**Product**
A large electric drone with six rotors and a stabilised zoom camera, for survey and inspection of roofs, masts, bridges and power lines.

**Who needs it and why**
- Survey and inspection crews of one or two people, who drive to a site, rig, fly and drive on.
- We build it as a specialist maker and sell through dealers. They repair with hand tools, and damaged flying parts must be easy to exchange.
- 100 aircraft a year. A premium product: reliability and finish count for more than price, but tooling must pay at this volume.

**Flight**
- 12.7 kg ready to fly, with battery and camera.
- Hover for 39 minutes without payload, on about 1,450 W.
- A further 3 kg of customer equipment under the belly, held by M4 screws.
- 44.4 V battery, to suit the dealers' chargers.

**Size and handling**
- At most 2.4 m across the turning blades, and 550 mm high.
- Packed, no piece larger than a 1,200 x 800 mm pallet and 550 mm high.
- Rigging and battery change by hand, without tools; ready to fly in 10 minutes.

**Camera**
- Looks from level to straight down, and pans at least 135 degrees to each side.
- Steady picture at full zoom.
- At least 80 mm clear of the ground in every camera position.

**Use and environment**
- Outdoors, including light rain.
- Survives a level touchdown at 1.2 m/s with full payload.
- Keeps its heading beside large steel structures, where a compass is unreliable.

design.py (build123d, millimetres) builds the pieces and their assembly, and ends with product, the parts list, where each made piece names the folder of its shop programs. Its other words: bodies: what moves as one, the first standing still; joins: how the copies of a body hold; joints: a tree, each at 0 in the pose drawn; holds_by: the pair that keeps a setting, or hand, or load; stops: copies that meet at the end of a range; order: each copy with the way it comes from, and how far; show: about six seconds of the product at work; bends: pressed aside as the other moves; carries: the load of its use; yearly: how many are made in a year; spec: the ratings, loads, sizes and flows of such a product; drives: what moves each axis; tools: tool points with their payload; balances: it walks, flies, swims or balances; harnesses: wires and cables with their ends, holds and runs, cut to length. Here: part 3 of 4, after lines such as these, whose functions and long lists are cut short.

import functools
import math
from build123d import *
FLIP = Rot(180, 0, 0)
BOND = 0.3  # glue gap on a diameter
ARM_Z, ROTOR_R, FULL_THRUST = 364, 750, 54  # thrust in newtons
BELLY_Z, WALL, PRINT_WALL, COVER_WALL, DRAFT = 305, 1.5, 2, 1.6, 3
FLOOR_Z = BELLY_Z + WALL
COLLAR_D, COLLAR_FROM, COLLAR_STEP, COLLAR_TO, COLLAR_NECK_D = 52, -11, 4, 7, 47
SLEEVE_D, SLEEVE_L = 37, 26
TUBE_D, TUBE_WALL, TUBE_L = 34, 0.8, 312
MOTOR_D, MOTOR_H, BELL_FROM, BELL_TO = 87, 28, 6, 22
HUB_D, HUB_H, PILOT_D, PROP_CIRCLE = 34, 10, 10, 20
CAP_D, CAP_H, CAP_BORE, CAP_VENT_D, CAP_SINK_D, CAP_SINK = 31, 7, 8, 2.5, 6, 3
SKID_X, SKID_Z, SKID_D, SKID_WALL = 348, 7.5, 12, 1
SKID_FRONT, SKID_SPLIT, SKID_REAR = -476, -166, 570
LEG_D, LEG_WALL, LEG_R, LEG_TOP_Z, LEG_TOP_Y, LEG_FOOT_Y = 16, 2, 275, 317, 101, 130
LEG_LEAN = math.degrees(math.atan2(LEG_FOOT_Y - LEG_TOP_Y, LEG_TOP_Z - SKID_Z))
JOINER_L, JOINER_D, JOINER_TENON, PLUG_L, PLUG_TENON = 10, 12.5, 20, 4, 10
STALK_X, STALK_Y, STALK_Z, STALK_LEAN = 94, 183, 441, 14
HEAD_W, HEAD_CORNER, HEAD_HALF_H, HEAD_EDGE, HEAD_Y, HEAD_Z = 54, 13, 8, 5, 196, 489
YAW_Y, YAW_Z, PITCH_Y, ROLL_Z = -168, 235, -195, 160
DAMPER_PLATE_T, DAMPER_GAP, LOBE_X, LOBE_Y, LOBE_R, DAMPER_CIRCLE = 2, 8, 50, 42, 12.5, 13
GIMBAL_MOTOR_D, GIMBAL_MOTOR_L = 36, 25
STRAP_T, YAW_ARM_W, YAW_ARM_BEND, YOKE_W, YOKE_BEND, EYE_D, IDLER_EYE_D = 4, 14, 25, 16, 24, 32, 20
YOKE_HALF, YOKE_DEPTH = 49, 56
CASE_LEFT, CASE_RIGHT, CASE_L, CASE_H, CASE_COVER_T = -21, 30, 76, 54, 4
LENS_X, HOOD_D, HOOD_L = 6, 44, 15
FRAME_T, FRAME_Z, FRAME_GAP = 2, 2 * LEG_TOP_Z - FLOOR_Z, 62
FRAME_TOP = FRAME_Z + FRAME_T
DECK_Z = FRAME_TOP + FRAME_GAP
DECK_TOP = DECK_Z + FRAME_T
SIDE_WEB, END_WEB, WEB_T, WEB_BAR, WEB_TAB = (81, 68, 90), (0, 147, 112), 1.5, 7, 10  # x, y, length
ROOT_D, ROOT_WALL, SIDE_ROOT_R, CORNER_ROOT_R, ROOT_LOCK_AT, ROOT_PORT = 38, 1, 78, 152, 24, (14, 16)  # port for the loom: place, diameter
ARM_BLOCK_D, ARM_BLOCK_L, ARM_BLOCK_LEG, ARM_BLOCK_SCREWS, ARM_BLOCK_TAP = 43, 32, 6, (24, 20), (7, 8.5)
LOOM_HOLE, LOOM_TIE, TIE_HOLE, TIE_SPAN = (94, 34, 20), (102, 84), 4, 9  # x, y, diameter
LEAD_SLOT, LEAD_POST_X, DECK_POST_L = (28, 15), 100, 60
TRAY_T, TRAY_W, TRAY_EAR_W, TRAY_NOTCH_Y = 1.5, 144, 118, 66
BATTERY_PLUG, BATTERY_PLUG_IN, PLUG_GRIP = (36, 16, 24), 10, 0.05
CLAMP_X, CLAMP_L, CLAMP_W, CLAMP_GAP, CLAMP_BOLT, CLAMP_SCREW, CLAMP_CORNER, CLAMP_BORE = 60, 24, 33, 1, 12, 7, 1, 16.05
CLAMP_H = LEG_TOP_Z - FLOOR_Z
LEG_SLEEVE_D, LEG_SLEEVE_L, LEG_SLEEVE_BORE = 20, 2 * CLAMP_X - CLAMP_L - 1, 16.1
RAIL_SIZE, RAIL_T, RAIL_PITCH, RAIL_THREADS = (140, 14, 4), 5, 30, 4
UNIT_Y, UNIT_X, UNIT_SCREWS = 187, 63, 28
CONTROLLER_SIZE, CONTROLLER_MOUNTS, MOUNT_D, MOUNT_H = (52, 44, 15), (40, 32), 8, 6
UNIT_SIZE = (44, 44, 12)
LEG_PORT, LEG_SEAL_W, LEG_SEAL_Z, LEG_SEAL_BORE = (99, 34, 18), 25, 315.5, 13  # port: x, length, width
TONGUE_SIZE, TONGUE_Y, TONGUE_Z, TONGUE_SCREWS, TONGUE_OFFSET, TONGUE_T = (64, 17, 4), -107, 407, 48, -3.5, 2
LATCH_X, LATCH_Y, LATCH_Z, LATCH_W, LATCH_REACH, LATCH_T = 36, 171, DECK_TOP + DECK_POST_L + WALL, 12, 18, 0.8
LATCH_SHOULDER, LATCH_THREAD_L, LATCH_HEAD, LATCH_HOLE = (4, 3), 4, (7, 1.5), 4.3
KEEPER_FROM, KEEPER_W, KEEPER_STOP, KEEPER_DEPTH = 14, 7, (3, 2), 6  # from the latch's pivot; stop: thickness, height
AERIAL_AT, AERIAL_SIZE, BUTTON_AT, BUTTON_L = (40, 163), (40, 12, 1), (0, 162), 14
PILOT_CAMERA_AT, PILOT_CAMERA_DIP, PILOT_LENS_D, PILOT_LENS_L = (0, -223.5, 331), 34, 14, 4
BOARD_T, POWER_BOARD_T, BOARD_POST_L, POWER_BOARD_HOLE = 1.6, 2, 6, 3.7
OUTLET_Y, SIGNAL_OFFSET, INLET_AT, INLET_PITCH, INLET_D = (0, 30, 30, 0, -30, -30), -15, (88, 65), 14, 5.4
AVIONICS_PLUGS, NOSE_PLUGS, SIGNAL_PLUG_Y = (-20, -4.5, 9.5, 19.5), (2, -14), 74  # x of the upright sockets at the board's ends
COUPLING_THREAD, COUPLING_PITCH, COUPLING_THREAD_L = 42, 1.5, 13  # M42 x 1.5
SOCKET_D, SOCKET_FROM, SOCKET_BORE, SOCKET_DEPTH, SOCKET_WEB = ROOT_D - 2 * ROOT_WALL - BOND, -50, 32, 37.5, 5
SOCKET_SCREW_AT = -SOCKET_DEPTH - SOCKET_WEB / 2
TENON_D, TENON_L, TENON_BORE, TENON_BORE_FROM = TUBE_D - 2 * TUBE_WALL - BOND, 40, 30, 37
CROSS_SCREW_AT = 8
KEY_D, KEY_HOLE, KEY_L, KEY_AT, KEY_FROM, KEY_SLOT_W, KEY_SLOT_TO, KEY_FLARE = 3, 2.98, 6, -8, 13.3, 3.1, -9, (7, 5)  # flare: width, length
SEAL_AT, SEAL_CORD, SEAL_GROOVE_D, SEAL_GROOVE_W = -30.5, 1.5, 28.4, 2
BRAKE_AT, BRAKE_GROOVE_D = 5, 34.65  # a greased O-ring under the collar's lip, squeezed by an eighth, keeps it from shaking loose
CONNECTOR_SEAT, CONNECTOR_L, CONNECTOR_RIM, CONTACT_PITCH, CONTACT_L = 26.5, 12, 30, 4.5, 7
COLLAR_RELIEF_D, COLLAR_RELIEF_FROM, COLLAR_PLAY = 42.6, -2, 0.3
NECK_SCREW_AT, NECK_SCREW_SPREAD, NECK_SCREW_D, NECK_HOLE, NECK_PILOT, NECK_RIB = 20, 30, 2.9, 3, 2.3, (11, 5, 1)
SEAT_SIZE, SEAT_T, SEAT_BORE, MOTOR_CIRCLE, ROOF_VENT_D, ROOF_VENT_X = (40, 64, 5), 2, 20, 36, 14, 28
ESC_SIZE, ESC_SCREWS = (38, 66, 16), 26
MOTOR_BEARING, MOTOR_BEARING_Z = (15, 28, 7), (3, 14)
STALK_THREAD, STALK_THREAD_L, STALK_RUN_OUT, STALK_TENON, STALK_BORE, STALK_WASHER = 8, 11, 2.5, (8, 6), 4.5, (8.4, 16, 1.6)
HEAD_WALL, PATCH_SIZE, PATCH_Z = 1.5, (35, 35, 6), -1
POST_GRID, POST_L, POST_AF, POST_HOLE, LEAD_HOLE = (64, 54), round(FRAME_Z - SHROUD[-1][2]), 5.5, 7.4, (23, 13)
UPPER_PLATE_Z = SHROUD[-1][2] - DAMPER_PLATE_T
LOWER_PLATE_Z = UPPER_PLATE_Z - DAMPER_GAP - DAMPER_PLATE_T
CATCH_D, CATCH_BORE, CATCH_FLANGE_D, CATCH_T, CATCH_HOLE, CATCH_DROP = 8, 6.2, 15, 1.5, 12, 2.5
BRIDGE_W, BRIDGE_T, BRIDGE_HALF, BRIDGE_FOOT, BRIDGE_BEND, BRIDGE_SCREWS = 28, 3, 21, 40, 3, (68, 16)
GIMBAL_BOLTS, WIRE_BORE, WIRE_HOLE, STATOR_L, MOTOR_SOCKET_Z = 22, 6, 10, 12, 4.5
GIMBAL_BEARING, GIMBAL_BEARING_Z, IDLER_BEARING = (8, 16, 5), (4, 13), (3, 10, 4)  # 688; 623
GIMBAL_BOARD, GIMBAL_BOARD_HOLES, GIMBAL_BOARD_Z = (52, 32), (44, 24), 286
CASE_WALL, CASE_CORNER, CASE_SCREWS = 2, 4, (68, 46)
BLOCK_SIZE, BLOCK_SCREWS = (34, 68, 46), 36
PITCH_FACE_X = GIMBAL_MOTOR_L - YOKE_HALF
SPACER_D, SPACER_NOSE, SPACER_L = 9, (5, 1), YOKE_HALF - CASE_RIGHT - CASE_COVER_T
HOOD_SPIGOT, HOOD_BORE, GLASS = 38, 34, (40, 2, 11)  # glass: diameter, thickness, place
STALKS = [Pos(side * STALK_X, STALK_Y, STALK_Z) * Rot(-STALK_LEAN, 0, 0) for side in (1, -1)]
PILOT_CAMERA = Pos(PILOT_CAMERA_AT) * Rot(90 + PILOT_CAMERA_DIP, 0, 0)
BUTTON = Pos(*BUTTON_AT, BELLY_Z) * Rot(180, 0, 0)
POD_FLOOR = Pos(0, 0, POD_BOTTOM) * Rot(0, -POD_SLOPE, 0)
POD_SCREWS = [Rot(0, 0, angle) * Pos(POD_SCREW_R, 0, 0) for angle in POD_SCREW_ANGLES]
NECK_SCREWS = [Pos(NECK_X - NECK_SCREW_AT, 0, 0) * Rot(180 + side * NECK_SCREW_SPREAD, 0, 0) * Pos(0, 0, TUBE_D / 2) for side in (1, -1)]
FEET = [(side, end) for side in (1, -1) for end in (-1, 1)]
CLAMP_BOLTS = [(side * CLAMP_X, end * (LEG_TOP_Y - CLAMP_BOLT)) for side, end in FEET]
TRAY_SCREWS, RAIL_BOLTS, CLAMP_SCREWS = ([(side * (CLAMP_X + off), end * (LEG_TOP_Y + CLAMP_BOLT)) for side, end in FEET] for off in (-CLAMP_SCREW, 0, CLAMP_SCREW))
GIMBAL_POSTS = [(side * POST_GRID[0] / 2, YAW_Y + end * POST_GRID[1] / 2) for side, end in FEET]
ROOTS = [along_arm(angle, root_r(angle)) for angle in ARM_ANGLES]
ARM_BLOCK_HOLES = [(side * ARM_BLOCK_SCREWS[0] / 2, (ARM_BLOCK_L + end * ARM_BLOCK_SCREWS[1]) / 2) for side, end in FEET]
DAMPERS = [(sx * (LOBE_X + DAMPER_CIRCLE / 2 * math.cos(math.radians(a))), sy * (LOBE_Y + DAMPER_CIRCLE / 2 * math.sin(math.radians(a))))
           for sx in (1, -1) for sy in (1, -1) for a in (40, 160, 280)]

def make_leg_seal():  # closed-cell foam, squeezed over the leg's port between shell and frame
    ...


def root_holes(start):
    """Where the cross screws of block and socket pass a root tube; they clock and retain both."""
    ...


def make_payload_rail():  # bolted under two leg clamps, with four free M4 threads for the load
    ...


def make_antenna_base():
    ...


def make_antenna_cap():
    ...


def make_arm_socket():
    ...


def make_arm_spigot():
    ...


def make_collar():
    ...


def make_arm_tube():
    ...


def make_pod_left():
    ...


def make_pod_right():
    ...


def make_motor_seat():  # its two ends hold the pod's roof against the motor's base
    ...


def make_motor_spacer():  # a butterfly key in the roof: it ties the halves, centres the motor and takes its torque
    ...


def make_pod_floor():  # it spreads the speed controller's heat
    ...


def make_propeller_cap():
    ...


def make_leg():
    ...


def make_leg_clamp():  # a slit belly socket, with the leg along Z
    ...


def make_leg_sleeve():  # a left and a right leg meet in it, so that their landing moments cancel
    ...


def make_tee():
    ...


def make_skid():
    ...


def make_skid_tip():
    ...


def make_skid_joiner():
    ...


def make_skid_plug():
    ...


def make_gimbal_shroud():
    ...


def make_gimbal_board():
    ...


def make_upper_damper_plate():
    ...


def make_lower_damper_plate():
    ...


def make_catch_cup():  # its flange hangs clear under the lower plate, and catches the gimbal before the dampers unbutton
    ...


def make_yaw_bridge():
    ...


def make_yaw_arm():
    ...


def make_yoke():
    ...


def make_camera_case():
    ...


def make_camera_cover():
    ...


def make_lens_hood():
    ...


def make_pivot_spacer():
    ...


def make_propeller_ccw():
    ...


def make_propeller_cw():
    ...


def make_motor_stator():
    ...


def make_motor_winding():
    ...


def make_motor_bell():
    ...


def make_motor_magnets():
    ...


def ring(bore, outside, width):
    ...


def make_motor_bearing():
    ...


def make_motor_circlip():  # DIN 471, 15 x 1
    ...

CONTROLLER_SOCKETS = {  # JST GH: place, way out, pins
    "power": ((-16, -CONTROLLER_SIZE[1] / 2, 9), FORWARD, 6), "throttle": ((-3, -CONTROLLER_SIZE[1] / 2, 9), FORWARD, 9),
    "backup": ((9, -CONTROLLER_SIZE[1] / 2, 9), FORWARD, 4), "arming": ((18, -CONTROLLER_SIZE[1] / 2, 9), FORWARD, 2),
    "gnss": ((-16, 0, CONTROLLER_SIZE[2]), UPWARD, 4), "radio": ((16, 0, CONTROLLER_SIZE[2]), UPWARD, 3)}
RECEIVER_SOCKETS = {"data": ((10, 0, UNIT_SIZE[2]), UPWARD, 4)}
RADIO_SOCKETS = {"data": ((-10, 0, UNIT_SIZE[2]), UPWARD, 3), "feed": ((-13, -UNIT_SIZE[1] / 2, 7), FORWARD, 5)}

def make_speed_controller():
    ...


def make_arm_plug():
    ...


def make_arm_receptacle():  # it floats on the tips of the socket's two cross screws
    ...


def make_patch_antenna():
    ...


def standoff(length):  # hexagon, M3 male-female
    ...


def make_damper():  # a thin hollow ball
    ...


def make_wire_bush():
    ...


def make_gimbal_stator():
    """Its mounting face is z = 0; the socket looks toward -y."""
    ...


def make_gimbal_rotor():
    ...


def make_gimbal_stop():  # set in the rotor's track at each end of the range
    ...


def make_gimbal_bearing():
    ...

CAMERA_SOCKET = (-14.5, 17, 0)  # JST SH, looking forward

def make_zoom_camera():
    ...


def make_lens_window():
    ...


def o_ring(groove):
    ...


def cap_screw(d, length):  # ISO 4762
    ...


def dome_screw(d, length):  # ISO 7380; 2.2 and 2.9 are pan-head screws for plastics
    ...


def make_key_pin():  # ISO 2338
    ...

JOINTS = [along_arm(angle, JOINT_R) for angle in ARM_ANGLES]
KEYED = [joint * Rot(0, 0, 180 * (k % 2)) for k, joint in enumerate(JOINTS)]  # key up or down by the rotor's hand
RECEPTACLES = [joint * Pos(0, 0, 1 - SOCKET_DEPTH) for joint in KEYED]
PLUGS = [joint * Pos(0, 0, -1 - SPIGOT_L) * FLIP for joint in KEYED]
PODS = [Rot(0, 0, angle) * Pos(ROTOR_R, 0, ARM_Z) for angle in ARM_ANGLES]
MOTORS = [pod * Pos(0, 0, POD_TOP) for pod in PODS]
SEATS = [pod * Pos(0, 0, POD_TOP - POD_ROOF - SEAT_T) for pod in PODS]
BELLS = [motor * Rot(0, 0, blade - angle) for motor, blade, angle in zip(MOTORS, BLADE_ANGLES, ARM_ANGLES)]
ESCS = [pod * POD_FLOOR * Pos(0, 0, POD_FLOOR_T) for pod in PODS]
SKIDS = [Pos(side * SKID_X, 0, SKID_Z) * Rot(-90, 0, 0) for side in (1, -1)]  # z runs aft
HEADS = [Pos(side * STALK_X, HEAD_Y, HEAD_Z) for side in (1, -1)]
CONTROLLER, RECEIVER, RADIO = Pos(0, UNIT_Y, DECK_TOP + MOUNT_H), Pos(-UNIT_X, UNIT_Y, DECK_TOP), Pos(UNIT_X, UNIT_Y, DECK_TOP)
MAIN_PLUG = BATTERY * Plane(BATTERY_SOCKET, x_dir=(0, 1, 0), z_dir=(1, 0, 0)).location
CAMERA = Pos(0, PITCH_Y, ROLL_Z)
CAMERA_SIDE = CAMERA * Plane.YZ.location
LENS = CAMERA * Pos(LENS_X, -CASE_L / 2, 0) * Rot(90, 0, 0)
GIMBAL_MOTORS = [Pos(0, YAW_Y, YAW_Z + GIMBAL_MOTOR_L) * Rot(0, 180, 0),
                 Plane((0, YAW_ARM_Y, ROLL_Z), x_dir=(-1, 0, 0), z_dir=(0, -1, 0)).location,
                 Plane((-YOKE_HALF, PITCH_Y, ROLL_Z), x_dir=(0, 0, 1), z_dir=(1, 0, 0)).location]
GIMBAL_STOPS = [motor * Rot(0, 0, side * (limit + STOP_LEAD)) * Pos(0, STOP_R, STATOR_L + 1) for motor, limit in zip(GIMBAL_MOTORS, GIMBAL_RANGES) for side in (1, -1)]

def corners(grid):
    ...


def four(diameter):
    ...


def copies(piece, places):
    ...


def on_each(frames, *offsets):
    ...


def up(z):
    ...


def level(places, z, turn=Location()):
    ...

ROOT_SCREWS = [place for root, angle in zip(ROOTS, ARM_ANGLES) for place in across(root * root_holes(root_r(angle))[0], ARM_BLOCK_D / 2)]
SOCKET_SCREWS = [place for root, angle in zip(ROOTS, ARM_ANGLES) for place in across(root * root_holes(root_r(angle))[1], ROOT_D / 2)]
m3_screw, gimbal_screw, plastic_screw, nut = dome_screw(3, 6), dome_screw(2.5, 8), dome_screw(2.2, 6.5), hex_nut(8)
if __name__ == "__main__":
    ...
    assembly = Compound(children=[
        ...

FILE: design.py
        *copies(nut, on_each(STALKS, up(-WALL - STALK_WASHER[2]) * FLIP)),  # Antenna nut
        BUTTON * up(-WALL) * FLIP * nut,  # Button nut-1
        *copies(make_antenna_base(), HEADS),  # Antenna base
        *copies(make_patch_antenna(), on_each(HEADS, up(PATCH_Z))),  # Patch antenna
        *copies(make_antenna_cap(), HEADS),  # Antenna cap

        *copies(make_arm_socket(), KEYED),  # Arm socket
        *copies(make_arm_receptacle(), RECEPTACLES),  # Arm receptacle
        *copies(gimbal_screw, SOCKET_SCREWS),  # Socket screw, thread lock
        *copies(make_arm_plug(), PLUGS),  # Arm plug
        *copies(make_arm_spigot(), KEYED),  # Arm spigot
        *copies(make_key_pin(), on_each(KEYED, Pos(0, KEY_FROM, KEY_AT) * Rot(-90, 0, 0))),  # Key pin
        *copies(o_ring(SEAL_GROOVE_D), on_each(JOINTS, up(SEAL_AT))),  # Spigot seal
        *copies(o_ring(BRAKE_GROOVE_D), on_each(JOINTS, up(BRAKE_AT))),  # Collar O-ring
        *copies(make_collar(), JOINTS),  # Collar
        *copies(make_arm_tube(), on_each(JOINTS, up(SLEEVE_L))),  # Arm tube
        *copies(dome_screw(2.5, 4), on_each(JOINTS, *[Pos(s * TUBE_D / 2, 0, SLEEVE_L + CROSS_SCREW_AT) * Rot(0, s * 90, 0) for s in (1, -1)])),  # Cross screw, thread lock
        *copies(make_pod_left(), PODS),  # Pod left
        *copies(make_pod_right(), PODS),  # Pod right
        *copies(dome_screw(NECK_SCREW_D, 6.5), on_each(PODS, *NECK_SCREWS)),  # Neck screw
        *copies(make_motor_seat(), SEATS),  # Motor seat
        *copies(make_motor_spacer(), on_each(SEATS, up(SEAT_T))),  # Motor spacer
        *copies(cap_screw(4, 10), on_each(on_each(SEATS, FLIP), *four(MOTOR_CIRCLE))),  # Motor screw, thread lock
        *copies(make_pod_floor(), on_each(PODS, POD_FLOOR)),  # Pod floor
        *copies(plastic_screw, on_each(PODS, *[POD_FLOOR * screw * FLIP for screw in POD_SCREWS])),  # Floor screw
        *copies(make_speed_controller(), ESCS),  # Speed controller
        *copies(m3_screw, on_each(PODS, *[POD_FLOOR * Pos(0, s * ESC_SCREWS / 2, 0) * FLIP for s in (1, -1)])),  # Controller screw, thread lock
        *copies(make_motor_stator(), MOTORS),  # Motor stator
        *copies(make_motor_winding(), MOTORS),  # Motor winding
        *copies(make_motor_bearing(), on_each(MOTORS, *map(up, MOTOR_BEARING_Z))),  # Motor bearing
        *copies(make_motor_bell(), BELLS),  # Motor bell
        *copies(make_motor_magnets(), BELLS),  # Motor magnets
        *copies(make_motor_circlip(), on_each(BELLS, up(MOTOR_BEARING_Z[0] - 1))),  # Motor circlip
        *copies(make_propeller_ccw(), on_each(BELLS[0::2], up(MOTOR_H))),  # Propeller CCW
        *copies(make_propeller_cw(), on_each(BELLS[1::2], up(MOTOR_H))),  # Propeller CW
        *copies(make_propeller_cap(), on_each(BELLS, up(MOTOR_H + HUB_H))),  # Propeller cap
        *copies(cap_screw(3, 20), on_each(on_each(BELLS, up(MOTOR_H + HUB_H + CAP_H - CAP_SINK)), *four(PROP_CIRCLE))),  # Cap screw, thread lock

        *copies(make_leg(), [Pos(s * SKID_X, e * LEG_FOOT_Y, SKID_Z) * Rot(e * LEG_LEAN, 0, 90 - 90 * s) for s, e in FEET]),  # Leg
        *copies(make_tee(), [Pos(s * SKID_X, e * LEG_FOOT_Y, SKID_Z) * Rot(0, 0, 90 - 90 * e) for s, e in FEET]),  # Tee
        *copies(make_leg_clamp(), [Pos(s * CLAMP_X, e * LEG_TOP_Y, LEG_TOP_Z) * Rot(0, 0, 90 + 90 * e) * Plane.YZ.location for s, e in FEET]),  # Leg clamp
        *copies(make_leg_sleeve(), [Pos(-LEG_SLEEVE_L / 2, e * LEG_TOP_Y, LEG_TOP_Z) * Rot(0, 90, 0) for e in (-1, 1)]),  # Leg sleeve
        *copies(make_leg_seal(), [Pos(0, e * LEG_TOP_Y + s * LEG_SEAL_W / 2) * Rot(0, 0, 90 - 90 * s) * Rot(90, 0, 0) for s, e in FEET]),  # Leg seal
        *copies(dome_screw(4, 20), level(CLAMP_BOLTS, FRAME_TOP)),  # Clamp bolt, thread lock
        *copies(dome_screw(4, 10), level(CLAMP_SCREWS, FRAME_TOP)),  # Clamp screw, thread lock
        *copies(dome_screw(4, 10), level(TRAY_SCREWS, FRAME_TOP + TRAY_T)),  # Tray screw, thread lock
        *copies(make_payload_rail(), [Pos(0, e * (LEG_TOP_Y + CLAMP_BOLT), BELLY_Z - RAIL_T) for e in (-1, 1)]),  # Payload rail
        *copies(dome_screw(4, 16), level(RAIL_BOLTS, BELLY_Z - RAIL_T, FLIP)),  # Rail bolt, thread lock
        *copies(make_skid(), on_each(SKIDS, up(SKID_SPLIT + JOINER_L / 2))),  # Skid
        *copies(make_skid_joiner(), on_each(SKIDS, up(SKID_SPLIT))),  # Skid joiner
        *copies(make_skid_tip(), on_each(SKIDS, up(SKID_FRONT + PLUG_L))),  # Skid tip
        *copies(make_skid_plug(), on_each(SKIDS, up(SKID_FRONT + PLUG_L) * FLIP, up(SKID_REAR - PLUG_L))),  # Skid plug

        *copies(standoff(POST_L), level(GIMBAL_POSTS, FRAME_Z - POST_L)),  # Gimbal post
        Pos(0, YAW_Y, FRAME_Z - POST_L) * make_gimbal_shroud(),  # Gimbal shroud-1
        Pos(0, YAW_Y, GIMBAL_BOARD_Z) * Rot(0, 180, 0) * make_gimbal_board(),  # Gimbal board-1
        *copies(plastic_screw, on_each([Pos(0, YAW_Y, GIMBAL_BOARD_Z - BOARD_T) * FLIP], *corners(GIMBAL_BOARD_HOLES))),  # Gimbal board screw
        Pos(0, YAW_Y, UPPER_PLATE_Z) * make_upper_damper_plate(),  # Upper damper plate-1
        *copies(make_catch_cup(), level(GIMBAL_POSTS, UPPER_PLATE_Z, FLIP)),  # Catch cup
        *copies(dome_screw(3, 8), level(GIMBAL_POSTS, UPPER_PLATE_Z - CATCH_T, FLIP)),  # Post screw, thread lock
        *copies(make_damper(), [Pos(x, YAW_Y + y, UPPER_PLATE_Z - DAMPER_GAP / 2) for x, y in DAMPERS]),  # Damper
        Pos(0, YAW_Y, LOWER_PLATE_Z) * make_lower_damper_plate(),  # Lower damper plate-1
        Pos(0, YAW_Y, LOWER_PLATE_Z + DAMPER_PLATE_T) * make_yaw_bridge(),  # Yaw bridge-1
        *copies(dome_screw(3, 5), on_each([Pos(0, YAW_Y, LOWER_PLATE_Z) * FLIP], *corners(BRIDGE_SCREWS))),  # Bridge screw, thread lock
        *copies(make_gimbal_stator(), GIMBAL_MOTORS),  # Gimbal stator
        *copies(make_gimbal_bearing(), on_each(GIMBAL_MOTORS, *map(up, GIMBAL_BEARING_Z))),  # Gimbal bearing
        *copies(make_gimbal_rotor(), GIMBAL_MOTORS),  # Gimbal rotor
        *copies(make_gimbal_stop(), GIMBAL_STOPS),  # Gimbal stop
        *copies(gimbal_screw, [m * up(-t) * FLIP * hole for m, t in zip(GIMBAL_MOTORS, (BRIDGE_T, STRAP_T, STRAP_T)) for hole in four(GIMBAL_BOLTS)]),  # Stator screw, thread lock
        *copies(gimbal_screw, [m * up(GIMBAL_MOTOR_L + t) * hole for m, t in zip(GIMBAL_MOTORS, (STRAP_T, STRAP_T, CASE_LEFT + CASE_WALL - PITCH_FACE_X)) for hole in four(GIMBAL_BOLTS)]),  # Rotor screw, thread lock
        Pos(0, YAW_Y, YAW_Z) * make_yaw_arm(),  # Yaw arm-1
        CAMERA * make_yoke(),  # Yoke-1
        *copies(make_wire_bush(), on_each(GIMBAL_MOTORS[:2], up(GIMBAL_MOTOR_L))),  # Wire bush
        CAMERA * make_camera_case(),  # Camera case-1
        CAMERA * make_zoom_camera(),  # Zoom camera-1
        *copies(gimbal_screw, [CAMERA * Pos(LENS_X, s * BLOCK_SCREWS / 2, -CASE_H / 2) * FLIP for s in (1, -1)]),  # Camera screw, thread lock

        CAMERA_SIDE * up(CASE_RIGHT) * make_camera_cover(),  # Camera cover-1
        *copies(dome_screw(2.2, 9.5), on_each([CAMERA_SIDE * up(CASE_RIGHT + CASE_COVER_T)], *corners(CASE_SCREWS))),  # Camera cover screw
        CAMERA_SIDE * up(YOKE_HALF - SPACER_L) * make_pivot_spacer(),  # Pivot spacer-1
        CAMERA_SIDE * up(YOKE_HALF) * ring(IDLER_BEARING[0], 5.2, IDLER_BEARING[2]),  # Idler inner ring-1
        CAMERA_SIDE * up(YOKE_HALF) * ring(5.3, *IDLER_BEARING[1:]),  # Idler outer ring-1
        CAMERA_SIDE * up(YOKE_HALF + IDLER_BEARING[2]) * dome_screw(3, 22),  # Pivot screw, thread lock-1
        LENS * make_lens_hood(),  # Lens hood-1
        LENS * up(GLASS[2]) * make_lens_window(),  # Lens window-1
    ])


# ---------------------------------------------------------------- pieces, joins and order of assembly

ALU, POLE_ALU, SHEET_ALU, FAIRING, POD_RESIN, SPRING_STEEL = "aluminium 6061-T6", "aluminium 7075-T6", "aluminium 5052-H32", "ASA", "PA6-GF30", "stainless spring steel 301"
GLOSS, BLACK, DARK_STEEL = "#1d1a18 paint", "#19191b anodised aluminium", "#28282a stainless steel"
MOTOR = "brushless outrunner motor 87 x 28, 100 rpm/V, 48 V 1100 W, sensorless, with two 6902 ball bearings"
GIMBAL_MOTOR = "brushless gimbal motor 36 x 25, splash-proof, 12 V, hollow shaft with a through lead, encoder, CAN driver, two settable end stops and two 688 ball bearings"
AXES = ("yaw", "roll", "pitch")
X, Y, Z = [1, 0, 0], [0, 1, 0], [0, 0, 1]


def at(place, *point):
    return [round(v, 3) for v in (place * Pos(*point)).position]


def way(place, *vector):
    return [round(v, 6) for v in (place * Pos(*vector)).position - place.position]


def times(vector, factor):
    return [factor * v for v in vector]


def named(piece, count, lot=0):
    """The names of count copies in a row, from the given lot of that many."""
    return [f"{piece}-{lot * count + k + 1}" for k in range(count)]


def locked(screw, count, lot=0):
    return named(f"{screw}, thread lock", count, lot)


def thread(male, d, start, end, x=0, y=0, pitch=None):
    return {"male": male, "d": d, "pitch": pitch or {2.5: 0.45, 3: 0.5, 4: 0.7, 8: 1.25}[d], "from": [x, y, start], "to": [x, y, end]}


def taps(d, places, start, end):
    return [thread(False, d, start, end, *at(place, 0, 0, 0)[:2]) for place in places]


def tap(d, start, end):
    return {**thread(False, d, 0, 0), "from": start, "to": end}


def cross_taps(hole, outside, bore):
    return [tap(2.5, at(hole, 0, 0, side * outside / 2), at(hole, 0, 0, side * bore / 2)) for side in (1, -1)]


def pair(spacing, x=0):
    return [Pos(x, spacing / 2), Pos(x, -spacing / 2)]


def made(material, finish, *names, **more):
    return {name: {"folder": name.lower().replace(" ", "_"), "material": material, "finish": finish, **more} for name in names}


def bought(what, finish, grams, **more):
    return {"bought": what, "finish": finish, "grams": grams, **more}


PIECES = {
    **made(FAIRING, GLOSS, "Lower shell", "Upper shell"),
    **made(POD_RESIN, GLOSS, "Pod left", "Pod right"),
    **made("PA12", GLOSS, "Cover", "Tee", "Antenna base", "Antenna cap"),
    **made("PA12", "black plastic", "Gimbal shroud", "Camera case", "Nose strip", "Front strip", "Rear strip", "Tail strip"),
    **made("carbon fibre", GLOSS, "Arm tube", "Side root tube", "Corner root tube", "Skid", "Skid tip"),  # roll-wrapped, half the fibres along and half at 45 degrees
    **made(POLE_ALU, GLOSS, "Leg"),
    **made(POLE_ALU, BLACK, "Leg sleeve"),
    **made(ALU, "aluminium", "Propeller cap", "Motor seat", "Motor spacer"),
    **made(ALU, BLACK, "Frame plate", "Deck", "Side web", "End web", "Skid joiner", "Lens hood", "Pivot spacer", "Pod floor", "Cover tongue",
           "Upper damper plate", "Lower damper plate", "Catch cup"),
    **made(SPRING_STEEL, "blackened steel", "Cover latch", flexible=True),
    **made(ALU, BLACK, "Arm block", threads=[
        *cross_taps(root_holes(0)[0], ARM_BLOCK_D, ROOT_D + BOND),
        *[tap(3, [x, z - ARM_Z, along], [x, z - ARM_Z + sink * ARM_BLOCK_TAP[0], along]) for z, sink in ((DECK_Z, -1), (FRAME_TOP, 1)) for x, along in ARM_BLOCK_HOLES]]),
    **made(ALU, BLACK, "Arm socket", threads=[thread(True, COUPLING_THREAD, 0, -COUPLING_THREAD_L, pitch=COUPLING_PITCH),
                                              *cross_taps(up(SOCKET_SCREW_AT) * Rot(90, 0, 0), SOCKET_D, CONNECTOR_SEAT)]),
    **made(ALU, BLACK, "Collar", threads=[thread(False, COUPLING_THREAD, COLLAR_FROM, COLLAR_RELIEF_FROM, pitch=COUPLING_PITCH)]),
    **made(ALU, BLACK, "Arm spigot", threads=cross_taps(up(SLEEVE_L + CROSS_SCREW_AT) * Rot(0, 90, 0), TENON_D, CONNECTOR_SEAT)),
    **made(ALU, BLACK, "Antenna stalk", threads=[thread(True, STALK_THREAD, -STALK_THREAD_L, -STALK_RUN_OUT)]),
    **made(ALU, BLACK, "Leg clamp", threads=[*[tap(4, [x, -CLAMP_H, 0], [x, -CLAMP_GAP / 2, 0]) for x in (-CLAMP_BOLT, CLAMP_BOLT)],
                                             *[tap(4, [-CLAMP_BOLT, CLAMP_H, z], [-CLAMP_BOLT, 0, z]) for z in (-CLAMP_SCREW, CLAMP_SCREW)]]),
    **made(ALU, BLACK, "Payload rail", threads=taps(4, GridLocations(RAIL_PITCH, 0, RAIL_THREADS, 1).local_locations, 0, RAIL_T)),
    **made(ALU, BLACK, "Camera cover", threads=[thread(False, 3, CASE_COVER_T, 0)]),
    **made(SHEET_ALU, BLACK, "Yaw bridge", threads=taps(3, corners(BRIDGE_SCREWS), 0, DAMPER_PLATE_T)),
    **made(SHEET_ALU, BLACK, "Yaw arm", "Yoke", "Battery tray"),
    **made("PA6", "black plastic", "Skid plug"),
    **made("foam", "black foam", "Battery pad", "Leg seal"),
    **made("FR4", "green", "Distribution board", "Gimbal board"),

    "Motor stator": bought(MOTOR, BLACK, 105, threads=taps(4, four(MOTOR_CIRCLE), 0, 7)),
    "Motor winding": bought(MOTOR, "copper", 50),
    "Motor bearing": bought(MOTOR, "steel", 15),
    "Motor bell": bought(MOTOR, BLACK, 44, threads=taps(3, four(PROP_CIRCLE), MOTOR_H, BELL_TO)),
    "Motor magnets": bought(MOTOR, "nickel", 50),
    "Motor circlip": bought(MOTOR, "blackened steel", 1),
    "Propeller CCW": bought("carbon propeller 26 x 8.5 inch, anticlockwise", GLOSS, 70, material="carbon fibre"),
    "Propeller CW": bought("carbon propeller 26 x 8.5 inch, clockwise", GLOSS, 70, material="carbon fibre"),
    "Speed controller": bought("brushless speed controller (ESC) 12S 60 A, potted", BLACK, 60, threads=taps(3, pair(ESC_SCREWS), 0, 6)),
    "Arm plug": bought("keyed blind-mate plug insert, 2 x 40 A and 2 signal pins", "black plastic", 10),
    "Arm receptacle": bought("keyed floating blind-mate socket insert, 2 x 40 A and 2 signal contacts, potted with its leads", "black plastic", 10),
    "Battery": bought("lithium battery pack 12S 44.4 V 26 Ah with BMS protection, 175 A fuse and thermistor", "#30343a plastic", 5300),
    "Main plug": bought("QS10-S anti-spark plug 180 A", "black plastic", 35),
    "Strap": bought("hook-and-loop strap 20 x 650", "black fabric", 8, material="fabric"),
    "Cover gasket": bought("self-adhesive EPDM foam strip 6 x 3", "black foam", 3, material="foam"),
    "Flight controller": bought("flight controller 5 V 2.5 W with two redundant supply inputs, three IMUs, barometer and compass", "#d8641e plastic", 55, threads=taps(3, corners(CONTROLLER_MOUNTS), 0, 6)),
    "Silicone mount": bought("silicone vibration mount 8 x 6, M3 male-female", "blue rubber", 1.5, threads=[thread(True, 3, MOUNT_H, MOUNT_H + 5), thread(False, 3, 0, 4.8)]),
    "Satellite receiver": bought("dual-antenna RTK GNSS receiver 5 V 1 W", BLACK, 30, threads=taps(3, pair(UNIT_SCREWS), 0, 6)),
    "Radio": bought("2.4 GHz control and video radio 12 V 5 W", BLACK, 50, threads=taps(3, pair(UNIT_SCREWS), 0, 6)),
    "Radio aerial": bought("2.4 GHz self-adhesive antenna 40 x 12 with coax lead", "black plastic", 2),
    "Patch antenna": bought("active GNSS patch antenna 35 x 35 with coax lead", "#c9b89a plastic", 18),
    "Pilot camera": bought("video camera 19 x 19, 12 V 0.5 W", "#45464a plastic", 8),
    "Arming button": bought("sealed push button switch M8, 24 V 1 A", "stainless steel", 4, threads=[thread(True, 8, -BUTTON_L, 0)]),
    "Gimbal stator": bought(GIMBAL_MOTOR, BLACK, 30, threads=taps(2.5, four(GIMBAL_BOLTS), 0, 7)),
    "Gimbal bearing": bought(GIMBAL_MOTOR, "steel", 3.5),
    "Gimbal rotor": bought(GIMBAL_MOTOR, BLACK, 23, threads=taps(2.5, four(GIMBAL_BOLTS), GIMBAL_MOTOR_L, GIMBAL_MOTOR_L - 4.8)),
    "Gimbal stop": bought(GIMBAL_MOTOR, "steel", 0.1),
    **{name: bought(f"aluminium hex standoff M3 x {length}, male-female", "aluminium", grams, threads=[thread(True, 3, length, length + 5), thread(False, 3, 0, min(8, length - 1.5))])
       for name, length, grams in (("Gimbal post", POST_L, 5), ("Deck post", DECK_POST_L, 4), ("Board post", BOARD_POST_L, 0.5))},
    "Damper": bought("hollow silicone damper ball 10.8 x 8, Shore 30 A, 0.6 N/mm", "black rubber", 0.35, material="silicone"),
    "Wire bush": bought("rubber cable bush for a 10 mm hole", "black rubber", 0.2, material="rubber"),
    "Zoom camera": bought("10x zoom camera block 12 V 2 W with IMU and CAN terminator", "black plastic", 110, threads=taps(2.5, pair(BLOCK_SCREWS, LENS_X), CASE_WALL - CASE_H / 2, CASE_WALL - CASE_H / 2 + 7)),
    "Lens window": bought("neutral-density glass disc 40 x 2", "#15171c glass", 6, material="glass"),
    **{name: {"bought": "BEARING 623"} for name in ("Idler inner ring", "Idler outer ring")},
    "Spigot seal": {"bought": "ORING 28x1.5"},
    "Collar O-ring": {"bought": "ORING 34x1.5"},
    "Key pin": {"bought": "ISO2338 3x6"},
    "Antenna washer": {"bought": "ISO7089 M8", "finish": "stainless steel"},
    **{name: {"bought": "ISO4035 M8", "finish": "stainless steel"} for name in ("Antenna nut", "Button nut")},
    "Latch screw, thread lock": bought("low-head shoulder screw M3, shoulder 4 x 3", DARK_STEEL, 0.9, threads=[thread(True, 3, 0, -LATCH_THREAD_L)]),
    "Latch wave washer": {"bought": "DIN137 M4", "finish": DARK_STEEL},
    **{name: {"bought": "TAPPING 2.2x6.5", "finish": DARK_STEEL} for name in ("Floor screw", "Tongue screw", "Gimbal board screw")},
    "Camera cover screw": {"bought": "TAPPING 2.2x9.5", "finish": DARK_STEEL},
    "Neck screw": {"bought": "TAPPING 2.9x6.5", "finish": DARK_STEEL},
    **{f"{name}, thread lock": {"bought": size, "finish": finish} for size, finish, names in (  # the lock is a dry nylon patch, which spares the plastics
        ("ISO7380 M3x6", "stainless steel", ("Avionics screw", "Controller screw")), ("ISO7380 M3x8", "stainless steel", ("Frame screw", "Post screw")),
        ("ISO7380 M2.5x8", DARK_STEEL, ("Stator screw", "Rotor screw", "Camera screw", "Socket screw")),
        ("ISO7380 M2.5x4", "stainless steel", ("Cross screw", "Root screw")), ("ISO7380 M3x22", DARK_STEEL, ("Pivot screw",)),
        ("ISO7380 M4x20", DARK_STEEL, ("Clamp bolt",)), ("ISO7380 M4x16", DARK_STEEL, ("Rail bolt",)), ("ISO7380 M4x10", "stainless steel", ("Tray screw", "Clamp screw")),
        ("ISO7380 M3x5", "stainless steel", ("Bridge screw", "Board screw")), ("ISO4762 M4x10", "stainless steel", ("Motor screw",)),
        ("ISO4032 M3", "stainless steel", ("Board nut", "Post nut")),
        ("ISO4762 M3x20", "stainless steel", ("Cap screw",))) for name in names},
}

SHELLS = ["Lower shell-1", "Upper shell-1"]
PROPELLERS = [f"Propeller {'CW' if k % 2 else 'CCW'}-{k // 2 + 1}" for k in range(6)]

SEAM_STRIPS = ["Nose strip-1", *named("Front strip", 2), *named("Rear strip", 2), "Tail strip-1"]
WEBS = [*named("Side web", 4), *named("End web", 2)]
ROOT_TUBES = [f"Corner root tube-{k - k // 3}" if k % 3 else f"Side root tube-{k // 3 + 1}" for k in range(6)]

JOINS = [  # tubes are bonded with toughened epoxy; the shells carry no flight load, and are bedded in elastic sealant that a blade parts for repairs
    *[[piece, "Lower shell-1", "glue"] for piece in ("Upper shell-1", "Pilot camera-1", "Radio aerial-1", *named("Leg seal", 4))],
    *[[strip, shell, "glue"] for strip in SEAM_STRIPS for shell in SHELLS],
    *[[stalk, "Upper shell-1", "glue"] for stalk in named("Antenna stalk", 2)],  # a bed of silicone that seals the roof and locks the nut
    ["Cover gasket-1", "Upper shell-1", "glue"],
    ["Battery pad-1", "Battery tray-1", "glue"],
    ["Main plug-1", "Battery-1", "press"],  # held by its sprung contacts and pulled by hand
    *[[strap, held, "tie"] for strap in named("Strap", 2) for held in ("Battery-1", "Frame plate-1")],
    *[[f"{piece}-{n}", f"Antenna base-{n}", "glue"] for n in (1, 2) for piece in ("Antenna stalk", "Patch antenna", "Antenna cap")],
    *[[brace, plate, "glue"] for brace in WEBS for plate in ("Frame plate-1", "Deck-1")],
    *[[root, f"{piece}-{n}", "glue"] for n, root in enumerate(ROOT_TUBES, 1) for piece in ("Arm block", "Arm socket")],
    *[[f"{a}-{n}", f"{b}-{n}", how] for n in range(1, 7) for a, b, how in (
        ("Arm plug", "Arm spigot", "glue"), ("Key pin", "Arm spigot", "press"), ("Arm spigot", "Arm tube", "glue"),
        ("Pod left", "Pod right", "glue"), *[(half, piece, "glue") for half in ("Pod left", "Pod right") for piece in ("Arm tube", "Motor seat", "Motor spacer")])],
    *[[f"Leg-{n}", f"Leg clamp-{n}", "clamp"] for n in range(1, 5)],
    *[[f"Tee-{n}", tube_name, "glue"] for n in range(1, 5) for tube_name in (f"Leg-{n}", f"Skid-{(n + 1) // 2}")],
    *[[a, b, "glue"] for n in (1, 2) for a, b in (
        (f"Skid joiner-{n}", f"Skid-{n}"), (f"Skid joiner-{n}", f"Skid tip-{n}"), (f"Skid plug-{2 * n - 1}", f"Skid tip-{n}"), (f"Skid plug-{2 * n}", f"Skid-{n}"))],
    *[[damper, f"{plate} damper plate-1", "snap"] for damper in named("Damper", 12) for plate in ("Upper", "Lower")],
    ["Wire bush-1", "Yaw arm-1", "glue"], ["Wire bush-2", "Yoke-1", "glue"],
    ["Idler outer ring-1", "Yoke-1", "press"], ["Lens hood-1", "Camera case-1", "glue"], ["Lens window-1", "Lens hood-1", "glue"],
]


def put(what, side=None, travel=30):
    step = {"put": [what] if isinstance(what, str) else what}
    return {**step, "from": side, "travel": travel} if side else step


def driven(screws, places):
    return [put(screw, way(place, 0, 0, 1)) for screw, place in zip(screws, places)]


def gimbal_motor(k):
    return [f"Gimbal stator-{k + 1}", f"Gimbal rotor-{k + 1}", *named("Gimbal bearing", 2, k), *named("Gimbal stop", 2, k)]


def root_steps(k):
    """Block, tube, socket and receptacle of one arm's root are joined on the bench, and set on the frame plate."""
    n, out = k + 1, way(ROOTS[k], 0, 0, 1)
    return [
        {"group": f"root {n}", "steps": [
            put(f"Arm block-{n}"), put(ROOT_TUBES[k], out, 40), *driven(locked("Root screw", 2, k), ROOT_SCREWS[2 * k:]),
            put(f"Arm socket-{n}", out, 40), put(f"Arm receptacle-{n}", out, 70), *driven(locked("Socket screw", 2, k), SOCKET_SCREWS[2 * k:])]},
        put(f"@root {n}", Z, 70)]


def arm_steps(k):
    """One arm is built on the bench, with silicone grease on thread and O-rings, plugged in, and drawn tight by its collar."""
    n, out, below, floor = k + 1, way(JOINTS[k], 0, 0, 1), times(Z, -1), way(ESCS[k], 0, 0, -1)
    motor = [f"Motor {part}-{n}" for part in ("stator", "winding", "bell", "magnets", "circlip")] + named("Motor bearing", 2, k)
    return [
        {"group": f"floor {n}", "steps": [put(f"Speed controller-{n}"), put(f"Pod floor-{n}", floor), put(locked("Controller screw", 2, k), floor)]},
        {"group": f"pod {n}", "steps": [put(f"Pod left-{n}"), put(f"Pod right-{n}", way(PODS[k], 0, -1, 0)), put(f"Motor spacer-{n}", Z)]},
        {"group": f"arm {n}", "steps": [
            put(f"Arm spigot-{n}"), put(f"Key pin-{n}", way(KEYED[k], 0, 1, 0)), put(f"Spigot seal-{n}", times(out, -1)),
            put(f"Collar O-ring-{n}", out, 80), put(f"Collar-{n}", out, 100), put(f"Arm tube-{n}", out, 60),
            *[put(screw, way(JOINTS[k], side, 0, 0)) for screw, side in zip(locked("Cross screw", 2, k), (1, -1))],
            put(f"@pod {n}", out, 60), *driven(named("Neck screw", 2, k), on_each([PODS[k]], *NECK_SCREWS)), put(f"Arm plug-{n}", times(out, -1)),
            put(f"Motor seat-{n}", below, 90), put(motor, Z), put(locked("Motor screw", 4, k), below, 90),
            put(f"@floor {n}", floor, 40), put(named("Floor screw", 6, k), floor)]},
        put(f"@arm {n}", out, 70)]  # the collar goes the last 9 mm by six turns


def gear_steps(k):
    n, ahead = k + 1, times(Y, -1)
    legs = [put(f"Leg-{2 * k + j + 1}", way(Rot(end * LEG_LEAN, 0, 0), 0, 0, 1)) for j, end in enumerate((-1, 1))]
    return [
        {"group": f"gear {n}", "steps": [
            put(f"Skid-{n}"), put(f"Tee-{2 * n}", ahead, 340), put(f"Tee-{2 * n - 1}", ahead, 80), put(f"Skid joiner-{n}", ahead),
            put(f"Skid tip-{n}", ahead), put(f"Skid plug-{2 * n - 1}", ahead), put(f"Skid plug-{2 * n}", Y), *legs]},
        put(f"@gear {n}", times(X, 1 - 2 * k), 140)]


def antenna_steps(k):
    n, along = k + 1, way(STALKS[k], 0, 0, 1)
    return [
        {"group": f"antenna {n}", "steps": [put(f"Antenna stalk-{n}"), put(f"Antenna base-{n}", along), put(f"Patch antenna-{n}", Z), put(f"Antenna cap-{n}", Z)]},
        put(f"@antenna {n}", along), *[put(f"Antenna {piece}-{n}", times(along, -1), 90) for piece in ("washer", "nut")]]


BELOW, AHEAD, LEFT = times(Z, -1), times(Y, -1), times(X, -1)
POST_NUTS = locked("Post nut", 7)
ORDER = [
    put("Lower shell-1"), put(SEAM_STRIPS, Z), put([*named("Board post", 6), *named("Leg seal", 4)], Z, 70), put(locked("Board screw", 6), BELOW),
    put("Pilot camera-1", way(PILOT_CAMERA, 0, 0, -1), 90),
    put("Arming button-1", BELOW), put(["Button nut-1", "Radio aerial-1"], Z, 70),
    put("Distribution board-1", Z, 70), put(locked("Board nut", 6), Z, 70), put(named("Leg sleeve", 2), Z, 70),
    {"group": "frame", "steps": [
        put("Frame plate-1"), put([*named("Leg clamp", 4), *named("Gimbal post", 4)], BELOW), put([*locked("Clamp screw", 4), *POST_NUTS[:4], "Deck post-3"], Z),
        put(POST_NUTS[6], BELOW), *[step for k in range(6) for step in root_steps(k)], put(locked("Frame screw", 24), BELOW)]},
    put("@frame", Z, 130), *gear_steps(0), *gear_steps(1), put(locked("Clamp bolt", 4), Z, 90),
    put(named("Payload rail", 2), BELOW), put(locked("Rail bolt", 4), BELOW), put(WEBS, Z, 70),
    {"group": "avionics", "steps": [
        put("Flight controller-1"), put(named("Silicone mount", 4), BELOW), put("Deck-1", BELOW), put(named("Deck post", 2), Z), put(POST_NUTS[4:6], BELOW),
        put(["Satellite receiver-1", "Radio-1"], Z), put(locked("Avionics screw", 8), BELOW)]},  # the radio lies on thermal paste
    put("@avionics", Z), put(locked("Frame screw", 24, 1), Z),

    {"group": "shroud", "steps": [put("Gimbal shroud-1"), put("Gimbal board-1", BELOW, 50), put(named("Gimbal board screw", 4), BELOW, 50)]},
    put("@shroud", BELOW, 60),
    {"group": "yaw head", "steps": [
        put(gimbal_motor(0)), put("Yaw bridge-1", Z), put(locked("Stator screw", 4), Z),
        put("Lower damper plate-1", BELOW), put(locked("Bridge screw", 4), BELOW), put(named("Damper", 12), Z), put("Upper damper plate-1", Z)]},
    put("@yaw head", BELOW), put(named("Catch cup", 4), BELOW), put(locked("Post screw", 4), BELOW),
    put("Yaw arm-1", BELOW), put("Wire bush-1", BELOW), put(locked("Rotor screw", 4), BELOW),
    put(gimbal_motor(1), AHEAD), put(locked("Stator screw", 4, 1), Y),
    put("Yoke-1", AHEAD), put("Wire bush-2", AHEAD), put(locked("Rotor screw", 4, 1), AHEAD),
    {"group": "camera", "steps": [
        put(gimbal_motor(2)), put("Camera case-1", X), put(locked("Rotor screw", 4, 2), X, 70),
        put("Zoom camera-1", X, 60), put(locked("Camera screw", 2), BELOW), put("Camera cover-1", X), put(named("Camera cover screw", 4), X),
        put("Lens hood-1", AHEAD), put("Lens window-1", AHEAD)]},
    put("@camera", AHEAD, 70), put(locked("Stator screw", 4, 2), LEFT), put("Pivot spacer-1", BELOW, 40),
    put(["Idler inner ring-1", "Idler outer ring-1"], X), put(locked("Pivot screw", 1), X),

    put("Battery tray-1", Z, 90), put(locked("Tray screw", 4), Z, 90), put("Battery pad-1", Z, 90),
    {"group": "roof", "steps": [put("Upper shell-1"), *antenna_steps(0), *antenna_steps(1)]}, put("@roof", Z, 110),
    *[step for k in range(6) for step in arm_steps(k)],
    put("Battery-1", Z, 150), {"put": named("Strap", 2), "in_place": "threaded"},  # laid open through the frame plate before that goes in, and closed here
    {"put": ["Main plug-1"], "path": [[14, 0, 0], [0, 0, 90]]},
    put("Cover gasket-1", Z, 110),
    {"group": "cover", "steps": [put("Cover-1"), put("Cover tongue-1", BELOW), put(named("Tongue screw", 2), BELOW)]},
    {"put": ["@cover"], "turn": {"at": [0, TONGUE_Y + TONGUE_OFFSET - TONGUE_SIZE[1] / 2, TONGUE_Z], "axis": X, "angle": 3},
     "path": [[0, 5, 1.2], [0, 0, 20], [0, -30, 10], [0, 0, 100]]},
    put(named("Cover latch", 2), Z), put(named("Latch wave washer", 2), Z), put(locked("Latch screw", 2), Z),
    put(PROPELLERS, Z), put(named("Propeller cap", 6), Z), put(locked("Cap screw", 24), Z),
]


# ---------------------------------------------------------------- wiring
# 44.4 V, 78 A lasting and 150 A at full throttle: battery, main plug, current shunt, six XT60 outlets with a 30 A fuse each, arm couplings, speed controllers.
# Four converters of 1 A on the distribution board, each behind a fuse of its own, and each limited to 1.5 A in a short:
# 12 V for gimbal board, three gimbal motors with their own CAN drivers, and zoom camera; 12 V for radio and pilot camera;
# 5 V twice, for the two inputs of the flight controller, which feeds the satellite receiver through a current limiter.
# Both pictures reach the radio by coaxial cable. The button and the radio's kill command disarm the rotors; the main plug isolates them.

MAIN_AMPS, ARM_AMPS, PHASE_AMPS, PEAK_AMPS = 78, 13, 15, 150
GIMBAL_POWER = [("+12V", "red", 0.8), ("GND", "black", 0.8)]
GIMBAL_CABLES = [
    {"kind": "2x0.05 PTFE twisted pair, torsion robot cable", "d": 1.1, "from": "a", "to": "b", "cores": [["CANH", "3", "3", "yellow", 0.05], ["CANL", "4", "4", "green", 0.05]]},
    {"kind": "0.5 mm micro coax, torsion robot cable", "d": 0.5, "from": "a", "to": "b", "cores": [["VIDEO", "5", "5", "white", 0.02], ["SCREEN", "6", "6", "grey", 0.02]]}]


def end(on, by, place, point, out, row=X, **more):
    return {"on": on, "by": by, "at": at(place, *point), "out": way(place, *out), "row": way(place, *row), **more}


def outlet(ref, board="Distribution", **more):
    return {"board": f"{board} board-1", "ref": ref, **more}


def socket_of(unit, place, socket):
    point, out, pins = socket
    return end(f"{unit}-1", f"JST GH {pins}", place, point, out)


def tie(piece, point, along):
    return {"tie": piece, "at": list(point), "along": along}


def tape(piece, point, along):
    return {"by": "tape", "on": piece, "at": list(point), "along": along}


def signals(*nets):
    colours = ("white", "yellow", "green", "blue", "orange", "violet", "grey", "brown")
    return [(net, colour, 0.02) for net, colour in zip(nets, colours)]


def lead(name, after, a, b, path, cores=(), size="AWG28 silicone", cover=None, **more):
    """A harness with two ends, wired pin to pin, or a coaxial cable. Its path lists free lengths, points and holds."""
    holds = {f"h{k}": step for k, step in enumerate(path) if isinstance(step, dict)}
    via = ["a", *[f"h{k}" if isinstance(step, dict) else step for k, step in enumerate(path)], "b"]
    wires = [[net, f"a.{n}", f"b.{n}", colour if "AWG" in colour else f"{size} {colour}", amps] for n, (net, colour, amps) in enumerate(cores, 1)]
    content = {"wires": wires} if cores else {"cables": [{"kind": "1.13 mm coax", "d": 1.13, "from": "a", "to": "b", "amps": 0.02}]}
    return {"name": name, "after": after, "ends": {"a": a, "b": b}, "holds": holds, "runs": [{"via": via, "cover": cover} if cover else via], **content, **more}


def arm_wiring(k):
    """From the board to the coupling, through the arm to the speed controller, and on to the motor."""
    n, y, pod = k + 1, OUTLET_Y[k], PODS[k]
    side, aft = (1 if pod.position.X > 0 else -1), (1 if y > 0 else -1)
    back = ((0, 0, -CONNECTOR_L), BELOW)
    if y:
        holds = {"fork": {"at": [side * LOOM_HOLE[0], aft * LOOM_HOLE[1], FRAME_TOP], "along": [side * 0.45, aft * 0.35, 1]},
                 "frame": tie("Frame plate-1", (side * LOOM_TIE[0], aft * LOOM_TIE[1], FRAME_TOP + 4.2), [0, aft, 0])}
        runs = [{"via": ["power", 37, "fork"], "cover": "braid"}, ["throttle", 63, [side * 68, y + SIGNAL_OFFSET, 317], "fork"],
                {"via": ["fork", 62, [side * 106, aft * 60, 342] if side + aft == 2 else [side * 100, aft * 55, 342], "frame", 145, at(ROOTS[k], -side * aft * 8, -6, 0), "coupling"], "cover": "braid"}]
    else:
        holds = {"fork": {"at": [side * (SIDE_ROOT_R + ROOT_PORT[0] + 1), 0, FRAME_TOP], "along": [side * 0.15, 0, 1]}}
        runs = [{"via": ["power", 36, "fork"], "cover": "braid"}, ["throttle", 63, [side * 68, SIGNAL_OFFSET + 3, 317], "fork"],
                {"via": ["fork", 175, [side * 93, 0, 347], [side * 112, 0, 368], "coupling"], "cover": "braid"}]
    feed = {
        "name": f"Arm feed {n}", "after": "@frame", "holds": holds, "runs": runs,
        "ends": {"power": outlet(f"J{10 + n}", fitted_in_place=not y), "throttle": outlet(f"J{20 + n}"),
                 "coupling": end(f"Arm receptacle-{n}", "lead", RECEPTACLES[k], *back, pitch=CONTACT_PITCH)},
        "wires": [[f"VARM{n}", "power.2", "coupling.1", "AWG14 silicone red", ARM_AMPS], [f"PWM{n}", "throttle.1", "coupling.2", "AWG26 silicone white", 0.02],
                  ["GND", "throttle.2", "coupling.3", "AWG26 silicone black", 0.02], ["GND", "power.1", "coupling.4", "AWG14 silicone black", ARM_AMPS]]}
    through = lead(
        f"Arm loom {n}", f"Arm plug-{n}", end(f"Arm plug-{n}", "solder", PLUGS[k], *back, pitch=CONTACT_PITCH),
        end(f"Speed controller-{n}", "solder", ESCS[k], (-ESC_SIZE[0] / 2, 0, 11), LEFT, times(Y, (-1) ** k), pitch=CONTACT_PITCH),
        [490, at(pod, -400, 0, 0), at(pod, -200, 0, 0), at(pod, -100, 0, 0), at(pod, -55, 0, -10)],
        [(f"VARM{n}", "red", ARM_AMPS), (f"PWM{n}", "AWG26 silicone white", 0.02), ("GND", "AWG26 silicone black", 0.02), ("GND", "black", ARM_AMPS)], "AWG14 silicone", "braid")
    phases = lead(
        f"Motor leads {n}", f"Motor stator-{n}", end(f"Motor stator-{n}", "lead", MOTORS[k], (ROOF_VENT_X, 0, 0), BELOW, Y, pitch=3.2),
        end(f"Speed controller-{n}", "bullet", ESCS[k], (0, 26, ESC_SIZE[2]), Z, pitch=7),
        [130, at(pod, 27, -5, 30), at(pod, 8, -24, 22), at(pod, -20, -10, 26), at(pod, -14, 18, 29)],
        [(f"{phase}{n}", colour, PHASE_AMPS) for phase, colour in zip("UVW", ("black", "yellow", "blue"))], "AWG16 silicone")
    return [feed, through, phases]


def antenna_lead(k):  # threaded down the stalk before the head is bonded, and plugged in before the upper shell is lowered
    patch, side = (HEAD_Z + PATCH_Z - STALK_Z) / math.cos(math.radians(STALK_LEAN)), (-1) ** k
    loop = [[-82, 168, 416], [-64, 156, 410], [-78, 146, 406]] if k else [[88, 166, 412], [99, 156, 402]]
    tapes = [tape("Deck-1", (x, 159, DECK_TOP + 0.8), LEFT) for x in (50, -15)]
    onward = [[-98, 162, 406]] if k else [[76, 153, 400], tapes[0], 66, tapes[1], 95, [-28, 166, 398], [-31, 182, 408], [-45, 197, 413]]
    return lead(f"Antenna lead {k + 1}", "Battery pad-1", end(f"Patch antenna-{k + 1}", "lead", STALKS[k], (0, 0, patch), BELOW),
                end("Satellite receiver-1", "U.FL", RECEIVER, (-12, 12 - 24 * k, UNIT_SIZE[2]), Z, Y, exit=times(X, side), keyed="by length"),
                [170, at(STALKS[k], 0, 0, 20), at(STALKS[k], 0, 0, -STALK_THREAD_L - 4), *loop, *onward])


def video_lead(name, source, k, rise):
    """Coaxial cable from the nose, along the deck's edge to the radio."""
    z = DECK_TOP + 0.8
    holds = [tape("Deck-1", (40, -150 - 5 * k, z), X), *[tape("Deck-1", (110 + 4 * k, y, z), Y) for y in (-90, 0, 100)]]
    return lead(name, "@shroud", source, end("Radio-1", "U.FL", RADIO, (8 + 8 * k, -14, UNIT_SIZE[2]), Z, exit=AHEAD, keyed="by length"),
                [*rise, holds[0], 115 + 5 * k, [80 + 4 * k, -143 - 4 * k, z + 4], [104 + 4 * k, -122, z + 1], holds[1], 91, holds[2], 101, holds[3], 88, [84 + 8 * k, 145, 404]])


def gimbal_socket(k):  # its plug is sealed with a bead of silicone
    return end(f"Gimbal stator-{k + 1}", "JST SH 6", GIMBAL_MOTORS[k], (0, -GIMBAL_MOTOR_D / 2, MOTOR_SOCKET_Z), AHEAD, fitted_in_place=bool(k))


def gimbal_lead(k, after, to, length, *path):
    """Each motor passes the bus on through its hollow shaft; the loose wires take the twist there and in the loop behind it."""
    motor = GIMBAL_MOTORS[k]
    return lead(f"{AXES[k].capitalize()} lead", after, end(f"Gimbal stator-{k + 1}", "lead", motor, (0, 0, 1.5), Z, pitch=0.85), to,
                [length, at(motor, 0, 0, GIMBAL_MOTOR_L), at(motor, 0, 0, GIMBAL_MOTOR_L + 6), *path], GIMBAL_POWER, "AWG30 silicone", cables=GIMBAL_CABLES)


def sleeve_tape(end, x):
    return tape(f"Leg sleeve-{1 + (end > 0)}", (x, end * LEG_TOP_Y, LEG_TOP_Z + LEG_SLEEVE_D / 2 + 2), times(Y, end))


def to_deck(name, ref, socket, x, cores):
    """From the board's rear end over the leg sleeve, and up behind the battery through the deck's notch."""
    top = min(socket["at"][0], 34)
    return lead(name, "@avionics", outlet(ref), socket, [30, sleeve_tape(1, x), 127, [x, 122, 331], [x, 134, 345], [top, 140, 396]], cores, cover="braid")


GROUND = ("GND", "black", 0.02)
HARNESSES = [
    {"name": "Main lead", "after": "@frame",
     "ends": {"board": outlet("J1", out=Z), "plug": end("Battery-1", "solder", MAIN_PLUG, (0, 0, BATTERY_PLUG[2]), Z, X, pitch=INLET_PITCH, drawn="Main plug-1", after="Main plug-1")},
     "holds": {"post": tie("Deck post-3", (LEAD_POST_X - 10.5, INLET_AT[1], 372), Z)},
     "runs": [{"via": ["board", 57, "post", 140, [84, 68, 410], [62, 82, 428], "plug"], "cover": "braid"}],
     "wires": [["BAT+", "board.1", "plug.1", "AWG6 silicone red", MAIN_AMPS], ["GND", "board.2", "plug.2", "AWG6 silicone black", MAIN_AMPS]]},
    *[harness for k in range(6) for harness in arm_wiring(k)],
    to_deck("Controller power", "J2", socket_of("Flight controller", CONTROLLER, CONTROLLER_SOCKETS["power"]), AVIONICS_PLUGS[0],
            [*[("+5V", "red", 0.4)] * 2, *signals("CURRENT", "VOLTAGE"), *[("GND", "black", 0.4)] * 2]),
    to_deck("Controller signals", "J3", socket_of("Flight controller", CONTROLLER, CONTROLLER_SOCKETS["throttle"]), AVIONICS_PLUGS[1],
            [*signals(*[f"PWM{n}" for n in range(1, 7)], "TX", "RX"), GROUND]),
    to_deck("Backup power", "J7", socket_of("Flight controller", CONTROLLER, CONTROLLER_SOCKETS["backup"]), AVIONICS_PLUGS[2],
            [*[("+5V_BACKUP", "red", 0.4)] * 2, *[("GND", "black", 0.4)] * 2]),
    to_deck("Radio feed", "J4", socket_of("Radio", RADIO, RADIO_SOCKETS["feed"]), AVIONICS_PLUGS[3], [("+12V_RADIO", "red", 0.45), ("GND", "black", 0.45)]),
    lead("Receiver link", "@avionics", socket_of("Flight controller", CONTROLLER, CONTROLLER_SOCKETS["gnss"]), socket_of("Satellite receiver", RECEIVER, RECEIVER_SOCKETS["data"]),
         [66, [-35, UNIT_Y, 433]], [("+5V", "red", 0.2), *signals("GNSS_TX", "GNSS_RX"), ("GND", "black", 0.2)]),
    lead("Radio link", "@avionics", socket_of("Flight controller", CONTROLLER, CONTROLLER_SOCKETS["radio"]), socket_of("Radio", RADIO, RADIO_SOCKETS["data"]),
         [66, [35, UNIT_Y, 433]], [*signals("RADIO_TX", "RADIO_RX"), GROUND]),
    lead("Button lead", "@avionics", end("Arming button-1", "solder", BUTTON, (0, 0, -BUTTON_L), BELOW, pitch=3),
         socket_of("Flight controller", CONTROLLER, CONTROLLER_SOCKETS["arming"]),
         [110, [6, 156, 340], [20, 146, 396]], [*signals("ARM"), GROUND]),
    lead("Aerial lead", "@avionics", end("Radio aerial-1", "lead", Pos(*AERIAL_AT, FLOOR_Z), (-9, 0, AERIAL_SIZE[2]), Z),
         end("Radio-1", "U.FL", RADIO, (-18, -14, UNIT_SIZE[2]), Z, exit=AHEAD), [135, [30, 158, 342], [28, 148, 392], [36, 154, 408]]),
    antenna_lead(0), antenna_lead(1),
    lead("Pilot camera lead", "@frame", outlet("J6"), end("Pilot camera-1", "lead", PILOT_CAMERA, (-3, 0, -PILOT_LENS_L - 12), BELOW, pitch=1.25),
         [30, sleeve_tape(-1, NOSE_PLUGS[1]), 125, [-8, -180, 345]], [("+12V_PILOT", "red", 0.05), ("GND", "black", 0.05)]),
    video_lead("Pilot video", end("Pilot camera-1", "lead", PILOT_CAMERA, (4, 0, -PILOT_LENS_L - 12), BELOW), 1, [115, [4, -190, 365], [10, -172, 398]]),
    lead("Gimbal feed", "@shroud", outlet("J5"), outlet("J1", "Gimbal"),
         [30, sleeve_tape(-1, NOSE_PLUGS[0]), 100, [0, -138, 324], [-2, YAW_Y + LEAD_HOLE[0], 303], [0, -138, 287]],
         [("+12V_GIMBAL>+12V", "red", 0.8), GIMBAL_POWER[1], *signals("TX", "RX")]),
    video_lead("Gimbal video", outlet("J3", "Gimbal", exit=Y), 0,
               [70, [11, -140, 286], [3, YAW_Y + LEAD_HOLE[0], 305], tape("End web-1", (4, WEB_T - END_WEB[1], FRAME_TOP + 4), Z), 100, [8, -130, 388], [18, -142, 398]]),
    lead("Gimbal bus", "@shroud", outlet("J2", "Gimbal"), gimbal_socket(0), [70, [8, -197, 279], [22, -194, 270], [8, -198, 258]], GIMBAL_POWER, "AWG30 silicone", cables=GIMBAL_CABLES),
    gimbal_lead(0, "Gimbal stator-2", gimbal_socket(1), 104, [0, -145, 226], [0, -122, 220], tie("Yaw arm-1", (0, -111.4, 200), BELOW), 20),
    gimbal_lead(1, "@camera", gimbal_socket(2), 80, [-21, -143, ROLL_Z], tie("Yoke-1", (-44.6, -151.7, ROLL_Z), [-0.5, -0.87, 0]), 24),
    gimbal_lead(2, "Zoom camera-1", end("Zoom camera-1", "JST SH 6", CAMERA, CAMERA_SOCKET, AHEAD, Z, fitted_in_place=True), 59),
]
GIMBAL_CHAIN = ("airframe", "yaw link", "roll link", "camera")
KEEPER_BACK = (LATCH_W / 2 + KEEPER_STOP[0], KEEPER_FROM)  # an open latch swings round until it meets the back of its stop

LATCH_SWING = round(360 - math.degrees(math.atan2(*KEEPER_BACK) + math.asin(LATCH_W / 2 / math.hypot(*KEEPER_BACK))))
ROTORS = [f"rotor {n}" for n in range(1, 7)]


def spin(turns):
    return {rotor: 360 * turns * (-1) ** k for k, rotor in enumerate(ROTORS)}


product = {
    "name": "Hexacopter drone with gimbal camera",
    "yearly": 100,
    "pieces": PIECES,
